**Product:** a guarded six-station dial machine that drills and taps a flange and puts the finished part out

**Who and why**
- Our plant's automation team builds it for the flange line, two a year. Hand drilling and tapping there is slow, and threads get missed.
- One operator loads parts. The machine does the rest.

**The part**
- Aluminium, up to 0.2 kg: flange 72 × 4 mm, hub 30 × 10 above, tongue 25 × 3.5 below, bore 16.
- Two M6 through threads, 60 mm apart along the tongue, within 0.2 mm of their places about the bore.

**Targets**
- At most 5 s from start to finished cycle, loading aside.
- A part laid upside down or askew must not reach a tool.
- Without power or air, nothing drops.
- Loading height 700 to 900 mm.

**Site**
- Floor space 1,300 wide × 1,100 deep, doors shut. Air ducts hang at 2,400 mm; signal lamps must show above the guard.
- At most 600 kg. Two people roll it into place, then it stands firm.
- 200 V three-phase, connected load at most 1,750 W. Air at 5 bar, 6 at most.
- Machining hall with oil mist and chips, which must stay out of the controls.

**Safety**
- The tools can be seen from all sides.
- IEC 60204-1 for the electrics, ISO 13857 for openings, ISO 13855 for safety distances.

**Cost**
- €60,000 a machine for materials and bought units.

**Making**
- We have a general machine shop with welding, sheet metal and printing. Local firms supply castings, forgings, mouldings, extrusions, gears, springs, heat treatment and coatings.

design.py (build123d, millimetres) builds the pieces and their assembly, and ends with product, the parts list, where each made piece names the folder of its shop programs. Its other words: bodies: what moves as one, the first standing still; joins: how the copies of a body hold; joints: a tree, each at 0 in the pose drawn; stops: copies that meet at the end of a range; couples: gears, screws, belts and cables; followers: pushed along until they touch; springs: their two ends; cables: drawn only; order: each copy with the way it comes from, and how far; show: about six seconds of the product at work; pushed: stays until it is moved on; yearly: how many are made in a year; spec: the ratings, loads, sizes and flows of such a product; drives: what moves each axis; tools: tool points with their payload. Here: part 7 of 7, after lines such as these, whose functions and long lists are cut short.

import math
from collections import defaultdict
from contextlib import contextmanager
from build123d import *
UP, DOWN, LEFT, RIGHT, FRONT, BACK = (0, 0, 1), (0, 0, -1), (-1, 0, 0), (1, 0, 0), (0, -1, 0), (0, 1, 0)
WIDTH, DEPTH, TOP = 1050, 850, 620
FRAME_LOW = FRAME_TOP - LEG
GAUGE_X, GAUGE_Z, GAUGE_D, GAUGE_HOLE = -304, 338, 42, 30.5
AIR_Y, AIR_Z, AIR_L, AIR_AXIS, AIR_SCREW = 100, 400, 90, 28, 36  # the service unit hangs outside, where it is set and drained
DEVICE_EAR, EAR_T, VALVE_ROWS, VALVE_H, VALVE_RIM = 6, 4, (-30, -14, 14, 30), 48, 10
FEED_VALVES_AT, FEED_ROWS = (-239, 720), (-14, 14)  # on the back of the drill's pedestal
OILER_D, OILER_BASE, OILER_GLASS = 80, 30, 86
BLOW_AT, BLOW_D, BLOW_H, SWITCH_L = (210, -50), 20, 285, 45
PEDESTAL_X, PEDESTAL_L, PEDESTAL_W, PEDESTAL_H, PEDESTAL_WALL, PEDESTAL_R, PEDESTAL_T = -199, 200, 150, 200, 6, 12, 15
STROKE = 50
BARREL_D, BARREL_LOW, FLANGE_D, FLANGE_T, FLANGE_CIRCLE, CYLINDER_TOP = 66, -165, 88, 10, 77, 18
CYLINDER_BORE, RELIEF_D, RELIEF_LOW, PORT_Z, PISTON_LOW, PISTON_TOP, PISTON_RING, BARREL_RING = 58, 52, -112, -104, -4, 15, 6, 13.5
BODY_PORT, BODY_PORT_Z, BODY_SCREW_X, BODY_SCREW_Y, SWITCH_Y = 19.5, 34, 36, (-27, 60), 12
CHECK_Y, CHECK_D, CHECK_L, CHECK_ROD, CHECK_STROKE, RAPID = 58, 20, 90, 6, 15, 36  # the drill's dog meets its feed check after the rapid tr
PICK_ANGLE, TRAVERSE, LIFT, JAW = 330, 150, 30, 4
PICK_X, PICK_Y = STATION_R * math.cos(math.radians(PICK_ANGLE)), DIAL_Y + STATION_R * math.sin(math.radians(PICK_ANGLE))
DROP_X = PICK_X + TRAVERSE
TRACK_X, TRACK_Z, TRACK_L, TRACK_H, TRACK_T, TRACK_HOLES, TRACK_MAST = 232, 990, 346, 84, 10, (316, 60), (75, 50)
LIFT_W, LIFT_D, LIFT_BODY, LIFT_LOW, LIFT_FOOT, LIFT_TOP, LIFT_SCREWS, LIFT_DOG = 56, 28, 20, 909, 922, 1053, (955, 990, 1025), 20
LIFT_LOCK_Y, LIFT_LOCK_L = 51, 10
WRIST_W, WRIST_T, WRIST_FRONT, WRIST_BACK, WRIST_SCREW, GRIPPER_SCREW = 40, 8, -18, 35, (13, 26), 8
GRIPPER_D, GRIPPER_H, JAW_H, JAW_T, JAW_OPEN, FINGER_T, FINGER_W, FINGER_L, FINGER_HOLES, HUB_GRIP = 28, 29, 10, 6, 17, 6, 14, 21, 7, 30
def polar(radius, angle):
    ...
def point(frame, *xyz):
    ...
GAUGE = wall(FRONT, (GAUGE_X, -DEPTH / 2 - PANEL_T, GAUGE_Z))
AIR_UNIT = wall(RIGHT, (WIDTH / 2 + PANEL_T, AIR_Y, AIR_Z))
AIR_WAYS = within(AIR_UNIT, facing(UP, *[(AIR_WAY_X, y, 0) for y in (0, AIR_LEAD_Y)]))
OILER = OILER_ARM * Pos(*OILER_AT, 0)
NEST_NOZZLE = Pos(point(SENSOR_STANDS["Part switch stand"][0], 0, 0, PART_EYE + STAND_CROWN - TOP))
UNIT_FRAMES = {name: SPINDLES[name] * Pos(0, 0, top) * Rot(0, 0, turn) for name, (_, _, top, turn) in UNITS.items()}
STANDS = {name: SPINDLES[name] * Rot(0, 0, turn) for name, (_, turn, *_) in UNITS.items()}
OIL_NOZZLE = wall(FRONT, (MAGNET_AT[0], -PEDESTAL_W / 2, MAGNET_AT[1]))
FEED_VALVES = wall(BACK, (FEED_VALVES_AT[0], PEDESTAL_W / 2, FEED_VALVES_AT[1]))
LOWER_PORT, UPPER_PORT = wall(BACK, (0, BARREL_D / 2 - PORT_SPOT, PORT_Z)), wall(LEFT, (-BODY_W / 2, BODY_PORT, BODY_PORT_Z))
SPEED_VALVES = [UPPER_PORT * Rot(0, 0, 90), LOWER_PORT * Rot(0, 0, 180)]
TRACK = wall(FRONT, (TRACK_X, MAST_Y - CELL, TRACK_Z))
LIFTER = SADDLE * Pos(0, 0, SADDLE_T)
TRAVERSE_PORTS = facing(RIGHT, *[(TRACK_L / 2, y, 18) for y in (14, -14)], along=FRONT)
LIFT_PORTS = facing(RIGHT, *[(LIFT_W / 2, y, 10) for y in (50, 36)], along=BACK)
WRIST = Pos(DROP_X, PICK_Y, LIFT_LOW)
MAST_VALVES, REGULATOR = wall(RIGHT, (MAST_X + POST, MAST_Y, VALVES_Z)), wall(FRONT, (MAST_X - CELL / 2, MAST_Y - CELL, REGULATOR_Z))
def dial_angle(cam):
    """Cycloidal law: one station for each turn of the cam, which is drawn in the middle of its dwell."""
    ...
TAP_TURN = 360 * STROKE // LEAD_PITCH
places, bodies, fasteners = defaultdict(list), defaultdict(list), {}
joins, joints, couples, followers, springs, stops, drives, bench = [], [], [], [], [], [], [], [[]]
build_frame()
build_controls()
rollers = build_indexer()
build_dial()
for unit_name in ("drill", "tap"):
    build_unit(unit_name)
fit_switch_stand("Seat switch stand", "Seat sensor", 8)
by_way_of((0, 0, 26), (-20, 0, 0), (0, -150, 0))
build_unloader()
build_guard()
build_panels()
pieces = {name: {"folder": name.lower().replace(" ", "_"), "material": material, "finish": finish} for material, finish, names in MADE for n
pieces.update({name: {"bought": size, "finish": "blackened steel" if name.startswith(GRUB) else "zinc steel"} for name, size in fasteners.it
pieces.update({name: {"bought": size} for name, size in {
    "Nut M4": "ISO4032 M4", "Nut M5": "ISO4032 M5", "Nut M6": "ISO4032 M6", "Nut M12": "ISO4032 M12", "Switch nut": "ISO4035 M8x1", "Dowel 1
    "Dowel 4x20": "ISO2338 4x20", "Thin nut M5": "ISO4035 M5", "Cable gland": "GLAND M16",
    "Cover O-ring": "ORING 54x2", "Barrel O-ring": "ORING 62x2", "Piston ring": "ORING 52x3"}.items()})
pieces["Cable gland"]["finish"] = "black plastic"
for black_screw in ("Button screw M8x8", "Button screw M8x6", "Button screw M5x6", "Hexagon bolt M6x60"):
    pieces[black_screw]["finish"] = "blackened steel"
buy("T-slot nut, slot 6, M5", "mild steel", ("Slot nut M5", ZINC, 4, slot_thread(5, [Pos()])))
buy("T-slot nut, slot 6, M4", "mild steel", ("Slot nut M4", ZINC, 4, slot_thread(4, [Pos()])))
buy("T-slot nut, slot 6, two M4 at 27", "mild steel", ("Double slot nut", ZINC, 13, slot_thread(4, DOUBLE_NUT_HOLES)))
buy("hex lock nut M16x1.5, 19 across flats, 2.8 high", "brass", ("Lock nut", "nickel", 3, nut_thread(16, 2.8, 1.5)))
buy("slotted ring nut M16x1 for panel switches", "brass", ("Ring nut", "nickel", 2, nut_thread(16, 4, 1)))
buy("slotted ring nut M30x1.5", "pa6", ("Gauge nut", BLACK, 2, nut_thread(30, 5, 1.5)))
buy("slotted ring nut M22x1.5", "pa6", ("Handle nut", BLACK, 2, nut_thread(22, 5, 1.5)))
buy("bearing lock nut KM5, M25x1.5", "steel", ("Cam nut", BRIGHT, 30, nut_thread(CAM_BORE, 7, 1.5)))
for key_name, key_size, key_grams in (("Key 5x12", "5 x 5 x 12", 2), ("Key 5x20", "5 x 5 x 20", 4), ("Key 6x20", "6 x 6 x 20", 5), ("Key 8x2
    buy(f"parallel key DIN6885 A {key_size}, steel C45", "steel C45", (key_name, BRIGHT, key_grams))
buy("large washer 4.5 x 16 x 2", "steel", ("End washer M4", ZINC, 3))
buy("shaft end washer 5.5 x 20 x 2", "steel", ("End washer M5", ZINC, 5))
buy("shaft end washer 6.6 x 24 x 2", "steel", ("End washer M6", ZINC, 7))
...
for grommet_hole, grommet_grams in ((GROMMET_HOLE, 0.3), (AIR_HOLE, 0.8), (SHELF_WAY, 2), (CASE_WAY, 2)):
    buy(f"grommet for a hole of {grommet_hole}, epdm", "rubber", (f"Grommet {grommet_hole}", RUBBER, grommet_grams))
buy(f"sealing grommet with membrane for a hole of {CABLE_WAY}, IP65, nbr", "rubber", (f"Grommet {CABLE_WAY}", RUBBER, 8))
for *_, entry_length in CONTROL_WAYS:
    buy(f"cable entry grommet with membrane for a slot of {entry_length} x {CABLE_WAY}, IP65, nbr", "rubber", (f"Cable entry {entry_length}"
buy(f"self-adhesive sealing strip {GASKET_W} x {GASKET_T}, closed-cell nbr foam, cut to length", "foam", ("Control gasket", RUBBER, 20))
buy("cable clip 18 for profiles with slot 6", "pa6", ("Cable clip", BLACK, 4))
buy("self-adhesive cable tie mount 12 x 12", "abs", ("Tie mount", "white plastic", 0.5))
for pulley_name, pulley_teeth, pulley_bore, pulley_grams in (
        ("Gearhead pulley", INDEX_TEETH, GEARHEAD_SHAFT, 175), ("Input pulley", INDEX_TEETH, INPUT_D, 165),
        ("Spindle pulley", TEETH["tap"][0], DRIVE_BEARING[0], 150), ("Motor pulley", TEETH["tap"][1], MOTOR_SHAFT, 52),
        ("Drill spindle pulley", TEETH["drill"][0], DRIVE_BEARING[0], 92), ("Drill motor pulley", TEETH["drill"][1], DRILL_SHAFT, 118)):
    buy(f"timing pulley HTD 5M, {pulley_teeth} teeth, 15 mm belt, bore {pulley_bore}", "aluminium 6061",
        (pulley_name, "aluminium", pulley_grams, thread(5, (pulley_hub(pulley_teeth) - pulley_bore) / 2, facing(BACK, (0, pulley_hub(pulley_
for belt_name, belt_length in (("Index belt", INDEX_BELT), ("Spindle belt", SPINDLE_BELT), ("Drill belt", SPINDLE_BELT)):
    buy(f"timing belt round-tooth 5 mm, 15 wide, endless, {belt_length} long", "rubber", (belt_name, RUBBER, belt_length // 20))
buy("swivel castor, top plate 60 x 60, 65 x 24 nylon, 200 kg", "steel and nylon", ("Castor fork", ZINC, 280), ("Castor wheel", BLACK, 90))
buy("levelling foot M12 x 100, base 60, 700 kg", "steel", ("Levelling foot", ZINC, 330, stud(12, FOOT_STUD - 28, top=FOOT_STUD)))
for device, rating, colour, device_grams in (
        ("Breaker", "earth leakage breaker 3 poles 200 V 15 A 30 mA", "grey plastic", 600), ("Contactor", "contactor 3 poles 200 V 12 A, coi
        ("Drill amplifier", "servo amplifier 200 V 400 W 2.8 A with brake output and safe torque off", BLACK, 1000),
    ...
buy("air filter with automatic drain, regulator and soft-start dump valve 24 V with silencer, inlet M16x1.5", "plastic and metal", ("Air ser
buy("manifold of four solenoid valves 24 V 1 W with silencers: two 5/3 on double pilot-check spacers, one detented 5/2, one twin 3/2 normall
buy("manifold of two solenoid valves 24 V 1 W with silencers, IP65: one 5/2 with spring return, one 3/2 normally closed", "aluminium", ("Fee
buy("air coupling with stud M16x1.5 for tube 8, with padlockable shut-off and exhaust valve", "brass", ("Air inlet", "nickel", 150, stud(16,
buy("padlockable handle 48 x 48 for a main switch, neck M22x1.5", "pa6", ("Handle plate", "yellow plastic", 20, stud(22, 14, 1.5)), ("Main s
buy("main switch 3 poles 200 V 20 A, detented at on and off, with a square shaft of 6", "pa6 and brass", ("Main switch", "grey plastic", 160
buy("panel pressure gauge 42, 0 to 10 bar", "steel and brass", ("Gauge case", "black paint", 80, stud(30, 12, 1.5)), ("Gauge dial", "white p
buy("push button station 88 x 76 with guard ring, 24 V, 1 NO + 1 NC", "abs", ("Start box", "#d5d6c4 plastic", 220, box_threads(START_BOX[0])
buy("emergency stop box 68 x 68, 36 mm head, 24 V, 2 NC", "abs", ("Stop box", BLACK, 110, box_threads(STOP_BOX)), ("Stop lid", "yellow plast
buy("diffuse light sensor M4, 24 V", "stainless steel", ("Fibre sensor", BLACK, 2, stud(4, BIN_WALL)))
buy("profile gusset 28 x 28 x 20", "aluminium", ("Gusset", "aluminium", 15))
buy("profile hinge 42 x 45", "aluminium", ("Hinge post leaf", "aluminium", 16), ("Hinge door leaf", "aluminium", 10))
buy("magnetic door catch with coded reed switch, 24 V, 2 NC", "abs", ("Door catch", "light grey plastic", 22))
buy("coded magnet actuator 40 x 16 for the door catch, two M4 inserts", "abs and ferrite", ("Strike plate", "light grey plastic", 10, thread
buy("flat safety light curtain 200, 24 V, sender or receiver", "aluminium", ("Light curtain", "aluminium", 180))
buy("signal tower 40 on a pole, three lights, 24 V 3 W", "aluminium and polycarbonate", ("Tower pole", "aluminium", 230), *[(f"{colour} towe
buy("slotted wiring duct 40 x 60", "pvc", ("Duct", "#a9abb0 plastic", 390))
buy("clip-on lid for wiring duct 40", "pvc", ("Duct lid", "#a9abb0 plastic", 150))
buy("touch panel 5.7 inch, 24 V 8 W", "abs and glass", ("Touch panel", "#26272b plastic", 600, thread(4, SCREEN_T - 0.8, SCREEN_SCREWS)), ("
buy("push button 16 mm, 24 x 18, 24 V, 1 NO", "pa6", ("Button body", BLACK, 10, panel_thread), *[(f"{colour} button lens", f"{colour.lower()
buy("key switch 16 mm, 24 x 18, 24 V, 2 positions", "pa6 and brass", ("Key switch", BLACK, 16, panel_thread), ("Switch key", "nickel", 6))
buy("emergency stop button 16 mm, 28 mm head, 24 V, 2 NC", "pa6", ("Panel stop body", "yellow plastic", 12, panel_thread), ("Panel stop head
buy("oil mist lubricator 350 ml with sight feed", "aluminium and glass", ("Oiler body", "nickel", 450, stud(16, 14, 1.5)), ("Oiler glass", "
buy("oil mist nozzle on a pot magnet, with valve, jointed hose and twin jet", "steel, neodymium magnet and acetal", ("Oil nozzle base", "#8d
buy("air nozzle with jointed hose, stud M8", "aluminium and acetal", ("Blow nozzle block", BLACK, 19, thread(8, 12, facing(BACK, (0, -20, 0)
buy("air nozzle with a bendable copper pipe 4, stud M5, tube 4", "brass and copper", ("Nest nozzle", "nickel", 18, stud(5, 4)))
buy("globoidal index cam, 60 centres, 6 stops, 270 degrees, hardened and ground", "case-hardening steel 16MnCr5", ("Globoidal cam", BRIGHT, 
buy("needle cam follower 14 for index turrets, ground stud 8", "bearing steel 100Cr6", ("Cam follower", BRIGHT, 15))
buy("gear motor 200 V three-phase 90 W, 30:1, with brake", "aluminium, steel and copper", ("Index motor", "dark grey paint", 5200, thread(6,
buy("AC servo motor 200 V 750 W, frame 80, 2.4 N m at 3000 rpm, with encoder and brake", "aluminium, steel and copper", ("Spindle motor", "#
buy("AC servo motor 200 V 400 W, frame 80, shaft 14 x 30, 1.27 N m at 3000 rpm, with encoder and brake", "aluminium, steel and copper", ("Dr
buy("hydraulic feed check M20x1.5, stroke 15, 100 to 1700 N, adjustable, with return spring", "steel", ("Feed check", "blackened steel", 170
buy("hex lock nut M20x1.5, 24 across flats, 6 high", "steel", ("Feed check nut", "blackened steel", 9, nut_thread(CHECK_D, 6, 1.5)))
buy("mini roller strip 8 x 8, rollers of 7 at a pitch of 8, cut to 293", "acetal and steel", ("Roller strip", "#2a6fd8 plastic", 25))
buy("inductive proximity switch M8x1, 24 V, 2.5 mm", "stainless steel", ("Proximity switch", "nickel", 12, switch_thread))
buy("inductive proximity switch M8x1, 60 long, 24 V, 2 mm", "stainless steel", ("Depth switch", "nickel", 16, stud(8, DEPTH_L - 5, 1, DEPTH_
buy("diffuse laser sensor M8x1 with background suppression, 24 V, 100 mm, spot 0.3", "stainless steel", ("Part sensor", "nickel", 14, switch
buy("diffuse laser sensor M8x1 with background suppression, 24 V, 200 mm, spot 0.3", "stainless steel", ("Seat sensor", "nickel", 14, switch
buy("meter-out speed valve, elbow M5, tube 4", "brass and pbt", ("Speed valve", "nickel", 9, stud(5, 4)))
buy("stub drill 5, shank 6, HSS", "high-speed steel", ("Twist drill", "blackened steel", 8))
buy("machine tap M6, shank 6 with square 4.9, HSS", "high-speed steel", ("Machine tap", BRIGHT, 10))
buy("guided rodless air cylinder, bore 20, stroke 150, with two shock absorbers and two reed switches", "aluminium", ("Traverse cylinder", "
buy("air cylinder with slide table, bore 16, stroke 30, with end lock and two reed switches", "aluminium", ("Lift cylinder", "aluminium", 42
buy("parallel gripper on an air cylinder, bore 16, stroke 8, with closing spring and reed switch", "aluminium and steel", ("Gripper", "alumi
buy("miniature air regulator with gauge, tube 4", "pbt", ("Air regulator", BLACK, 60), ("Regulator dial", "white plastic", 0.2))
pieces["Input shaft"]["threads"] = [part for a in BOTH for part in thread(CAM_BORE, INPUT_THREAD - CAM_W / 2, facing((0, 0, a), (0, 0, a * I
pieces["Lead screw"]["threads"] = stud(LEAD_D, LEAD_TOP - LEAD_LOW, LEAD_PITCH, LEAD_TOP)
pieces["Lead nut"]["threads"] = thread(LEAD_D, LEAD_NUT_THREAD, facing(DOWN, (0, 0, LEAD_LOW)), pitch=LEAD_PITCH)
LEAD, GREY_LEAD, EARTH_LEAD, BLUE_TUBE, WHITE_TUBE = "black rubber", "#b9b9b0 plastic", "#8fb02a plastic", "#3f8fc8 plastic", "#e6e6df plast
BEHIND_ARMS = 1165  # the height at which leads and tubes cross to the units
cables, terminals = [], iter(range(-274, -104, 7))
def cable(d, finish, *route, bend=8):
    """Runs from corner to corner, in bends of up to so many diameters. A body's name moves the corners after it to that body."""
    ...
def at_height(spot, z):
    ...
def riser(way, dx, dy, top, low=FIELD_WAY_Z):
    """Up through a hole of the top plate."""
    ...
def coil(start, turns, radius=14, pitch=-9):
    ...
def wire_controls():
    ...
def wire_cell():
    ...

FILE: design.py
def pipe_air_and_oil():
    tee, feed = point(AIR_WAYS[0], 0, 0, -130), STANDS["drill"] * FEED_VALVES
    cable(8, BLUE_TUBE, point(AIR_UNIT, -AIR_L / 2 - 14, 0, AIR_AXIS), point(AIR_WAYS[0], 0, 0, AIR_AXIS), tee)
    cable(6, BLUE_TUBE, tee, *riser("mast", 6, 0, 900, AIR_Z), (385, -85, 985), point(MAST_VALVES, -8, -75, 7), point(MAST_VALVES, -8, -40, 7))
    supply = point(feed, 0, FEED_ROWS[0] - VALVE_RIM, 7)
    cable(6, BLUE_TUBE, tee, (0, tee[1], AIR_Z), *riser("stands", -6, -4, TOP + 38, AIR_Z), at_height(supply, TOP + 38), supply)
    cable(4, BLUE_TUBE, tee, (200, -20, GAUGE_Z - 20), (GAUGE_X, -200, GAUGE_Z - 20), (GAUGE_X, -300, GAUGE_Z), point(GAUGE, 0, 0, -24))
    bowl = point(AIR_UNIT, AIR_L / 2 - 20, -112, AIR_AXIS)
    cable(4, WHITE_TUBE, bowl, at_height(bowl, FRAME_LOW - 30))  # the filter drains outside the cabinet
    drill = UNIT_FRAMES["drill"]
    ends = [[point(drill, *clear), point(drill * valve, 0, 42, 10), point(drill * valve, 0, 18, 10)] for valve, clear in zip(SPEED_VALVES, ((-72, 95, BODY_PORT_Z), (25, 100, -150)))]
    mist = [(-400, -130, 1250), point(OILER, 0, 70, OILER_BASE + OILER_GLASS + 14), point(OILER, 0, 24, OILER_BASE + OILER_GLASS + 14)]
    for (row, side), end in zip(((0, 0), (0, 1), (1, 0)), [*ends, mist]):  # to the drill's two ports, and to the lubricator
        port, out = [point(feed, 16 * side - 8, FEED_ROWS[row], VALVE_H + more) for more in (0, 30 - 12 * row)]
        up = [*riser("stands", -3 - 5 * side, -3, BEHIND_ARMS - 6 - 5 * side, TOP + PEDESTAL_H), at_height(end[0], BEHIND_ARMS - 6 - 5 * side)]
        cable(4, LEAD, port, out, *up * (row == 0), *end)
    blowers = [[(300, -40, TOP + 20), (225, -100, TOP + 3), (205, -215, TOP + 3), (188, -245, TOP + 3), (188, -315, TOP + 3), point(NEST_NOZZLE, 34, 0, -150), point(NEST_NOZZLE, 34, 0, 6), point(NEST_NOZZLE, 14, 0, 6)],
               [(BLOW_AT[0] + out, BLOW_AT[1], TOP + BLOW_H + 10) for out in (50, 10)]]
    for side in range(2):
        traverse, lift, grip, blow = [[point(MAST_VALVES, 16 * side - 8, row, VALVE_H + out) for out in (0, 15 + 2 * k)] for k, row in enumerate(VALVE_ROWS)]
        port = [point(TRACK * Pos(0, 0, TRACK_T) * TRAVERSE_PORTS[side], 0, out, 10) for out in (50 + 12 * side, 18)]
        cable(4, BLUE_TUBE, *traverse, at_height(traverse[1], 1060), at_height(port[0], 1030), *port)
        drop = 4.4 * side
        cable(4, BLUE_TUBE, *lift, (418, -206, 1092 - drop), *coil((378, -222, 1085 - drop), 4)[:-1], "traverse", point(LIFTER * LIFT_PORTS[side], 0, 46, 44), *[point(LIFTER * LIFT_PORTS[side], 0, out, 10) for out in (46, 18)])
        hand = [point(WRIST, *polar(GRIPPER_D / 2 + out, -30), -WRIST_T - 7 - 8 * side) for out in (26, 0)]
        cable(4, BLUE_TUBE, *grip, (420 + drop, -200, 1100), (420 + drop, -214, 1032 - drop), *coil((386, -228, 1028 - drop), 5), "lift", (350, -265, 950 - 2 * drop), *hand)
        cable(4, BLUE_TUBE, *blow, (blow[1][0] + 5 * side, -70, 1130), (400 + 5 * side, -20, 930), *blowers[side])
    cable(4, BLUE_TUBE, "traverse", *[point(LIFTER, -LIFT_W / 2 - out, y, LIFT_BODY / 2) for out, y in ((LIFT_LOCK_L, LIFT_LOCK_Y), (56, LIFT_LOCK_Y), (54, 20), (20, -25), (0, -25))])  # frees the end lock
    cable(4, LEAD, point(MAST_VALVES, 0, 40, 7), point(MAST_VALVES, 0, 75, 7), (325, -165, 1215), point(REGULATOR, 26, 23, 15), point(REGULATOR, 4, 23, 15))
    cable(4, LEAD, point(REGULATOR, -30, 23, 15), point(REGULATOR, -50, 23, 15), point(REGULATOR, -50, 80, 0), point(MAST_VALVES, 12, 85, 7), point(MAST_VALVES, 12, 40, 7))
    splice = (-447, -345, 790)
    cable(10, "#8fb2cc plastic", point(OILER, 0, 0, -62), point(OILER, 0, 0, -150), (-445, -345, 900), splice, bend=30)
    for stand, way in zip(STANDS.values(), ([(-448, -345, 720), (-400, -345, 668)], [(-460, -325, 720), (-462, -270, 640), (-462, -20, 640), (-200, 203, 655), (-98, 203, 655)])):
        cable(6, WHITE_TUBE, splice, *way, *[point(stand * OIL_NOZZLE, 0, -down, 23) for down in ((70, 50) if len(way) == 2 else (50,))])


# Rails: 200 V three-phase, 15 A, from the mains lead through the main switch and the breaker; 24 V, 5 A, from the power supply behind them; air at
# 5 bar through the shut-off valve and the service unit. All that carries 200 V is switched and joined in the control box, and no air enters it.
# 200 V passes both contactors in series to servo amplifiers of 2.8 and 4.4 A and an inverter of 2.5 A. The amplifiers feed the spindle motors (2.6 and 4 A) and
# their brakes, and read their encoders, by the overhead cables; the tap's counts its turns to depth and limits its torque. The inverter feeds the
# index motor (0.7 A) and its brake, and limits its torque. The lead's earth goes to the earth bar, and from there to the control box, the frame,
# the top plate and the inlet panel; each motor has an earth core. The safety controller takes, by the terminal rail, both stop buttons and the
# twelve door catches, which drop the contactors and the dump valve; and the light curtain and the two start buttons, which cut the motors' torque
# and the valves' 24 V. The curtain covers only the middle of the window, so both start buttons are held through the cycle.
# Without 24 V or air the unloader keeps its place and its part: pilot checks shut the air in at both ends of traverse and lift, so that the next
# stroke is throttled too; the lift's end lock holds it up; the gripper's valve stays on its detent, and its spring grips. The drill's valve springs
# back and lifts the quill, which its own spring holds up without air; the tap's lead screw locks itself.
# The operator panel and the switches for dwell, home, seat, part, feeds, unloader and reject box go to the controller's inputs. It doesn't index
# until both quills and the lift are up and the seat sensor's beam is free, and it takes a hole as drilled only from the depth switch, at a feed
# of 49; the drills are through at 46. Its outputs run the amplifiers, the inverter, both manifolds and the tower. The gripper's valve draws its
# air through a regulator; the twin valve blows the finished part clean, and the nest once it is empty; the oil mist blows while the tools cut.
wire_controls()
wire_cell()
pipe_air_and_oil()

DRILL_TURN, CUT_SECONDS, TAP_NEAR = 360 * 120, 2.4, 0.3  # while the feed check meters the last 14 mm; the share of the tap's turns that brings it near
INDEX_STEPS = 12
UNLOADING = [({"left jaw": JAW, "right jaw": JAW}, 0.2), ({"lift": 0}, 0.3), ({"traverse": 0}, 0.7), ({"lift": LIFT}, 0.4), ({"left jaw": 0, "right jaw": 0}, 0.3), ({"lift": 0}, 0.5)]


def indexing(turns, **meanwhile):
    """One turn of the cam in a second, with the dial where the cam's law holds it. The cam turns backward, which takes the dial clockwise."""
    for step in range(1, INDEX_STEPS + 1):
        share = step / INDEX_STEPS
        cam = 360 * (turns + share)
        eased = {axis: round(end * dial_angle(360 * share) / 60, 1) for axis, end in meanwhile.items()}
        yield {"move": {"index": -round(cam), "dial": -round(dial_angle(cam), 3), **eased}, "seconds": 1 / INDEX_STEPS, "steady": True}


def cutting():
    """While the tools cut, the unloader takes the finished part to the chute: the cycle ends with its hand empty and raised."""
    share = 0
    for move, seconds in UNLOADING:
        share = round(share + seconds / CUT_SECONDS, 6)
        tools = {"drill feed": min(RAPID + share * (STROKE - RAPID), STROKE), "drill spindle": DRILL_TURN * (share + 1 / 6), "tap spindle": TAP_TURN * (1 - (1 - TAP_NEAR) * abs(2 * share - 1))}
        yield {"move": {**{axis: round(value, 1) for axis, value in tools.items()}, **move}, "seconds": seconds, "steady": True}


product = {
    "name": "Guarded six-station dial machine",
    "yearly": 2,
    "pieces": pieces,
    "bodies": dict(bodies),
    "joins": joins,
    "joints": joints,
    "stops": stops,
    "couples": couples,
    # The cam's rib drives the dial, and in the dwell locks it between two rollers; each roller turns on its own needles
    "followers": [{"joint": "dial", "between": [roller, "Globoidal cam-1"], "pushed": True} for roller in rollers] + followers,
    "springs": springs,
    "drives": drives,
    "tools": [{"on": "Gripper-1", "at": [DROP_X, PICK_Y, LIFT_LOW - WRIST_T - GRIPPER_H - FINGER_L], "payload_kg": 0.2}],
    "cables": cables,
    "order": bench[0],
    "show": [
        *indexing(0, traverse=TRAVERSE),
        {"move": {"drill feed": RAPID, "drill spindle": DRILL_TURN / 6, "tap spindle": TAP_TURN * TAP_NEAR, "lift": LIFT}, "seconds": 0.5, "steady": True},
        *cutting(),
        {"move": {"drill feed": 0, "drill spindle": DRILL_TURN * 8 / 6, "tap spindle": 0}, "seconds": 0.5, "steady": True},
        *indexing(1),
    ],
    "spec": {
        "grams": 520000,
        "volts": 200,
        "watts": 1750,
        "loads": [{"on": "Fixture-4", "newtons": 750, "way": list(DOWN)}, {"in": "Barrel-1", "bar": 6}],  # the drill feed's full thrust, and its air
        "flows": [{"of": "air", "bar": 5, "in": point(UNIT_FRAMES["drill"] * port, 0, 0, -5), "out": point(UNIT_FRAMES["drill"], *room), "bore": 2}
                  for port, room in ((UPPER_PORT, (-BODY_PORT, BODY_PORT, CYLINDER_TOP - 1.5)), (LOWER_PORT, (0, RELIEF_D / 2 - 1, PORT_Z + 20)))],
    },
}
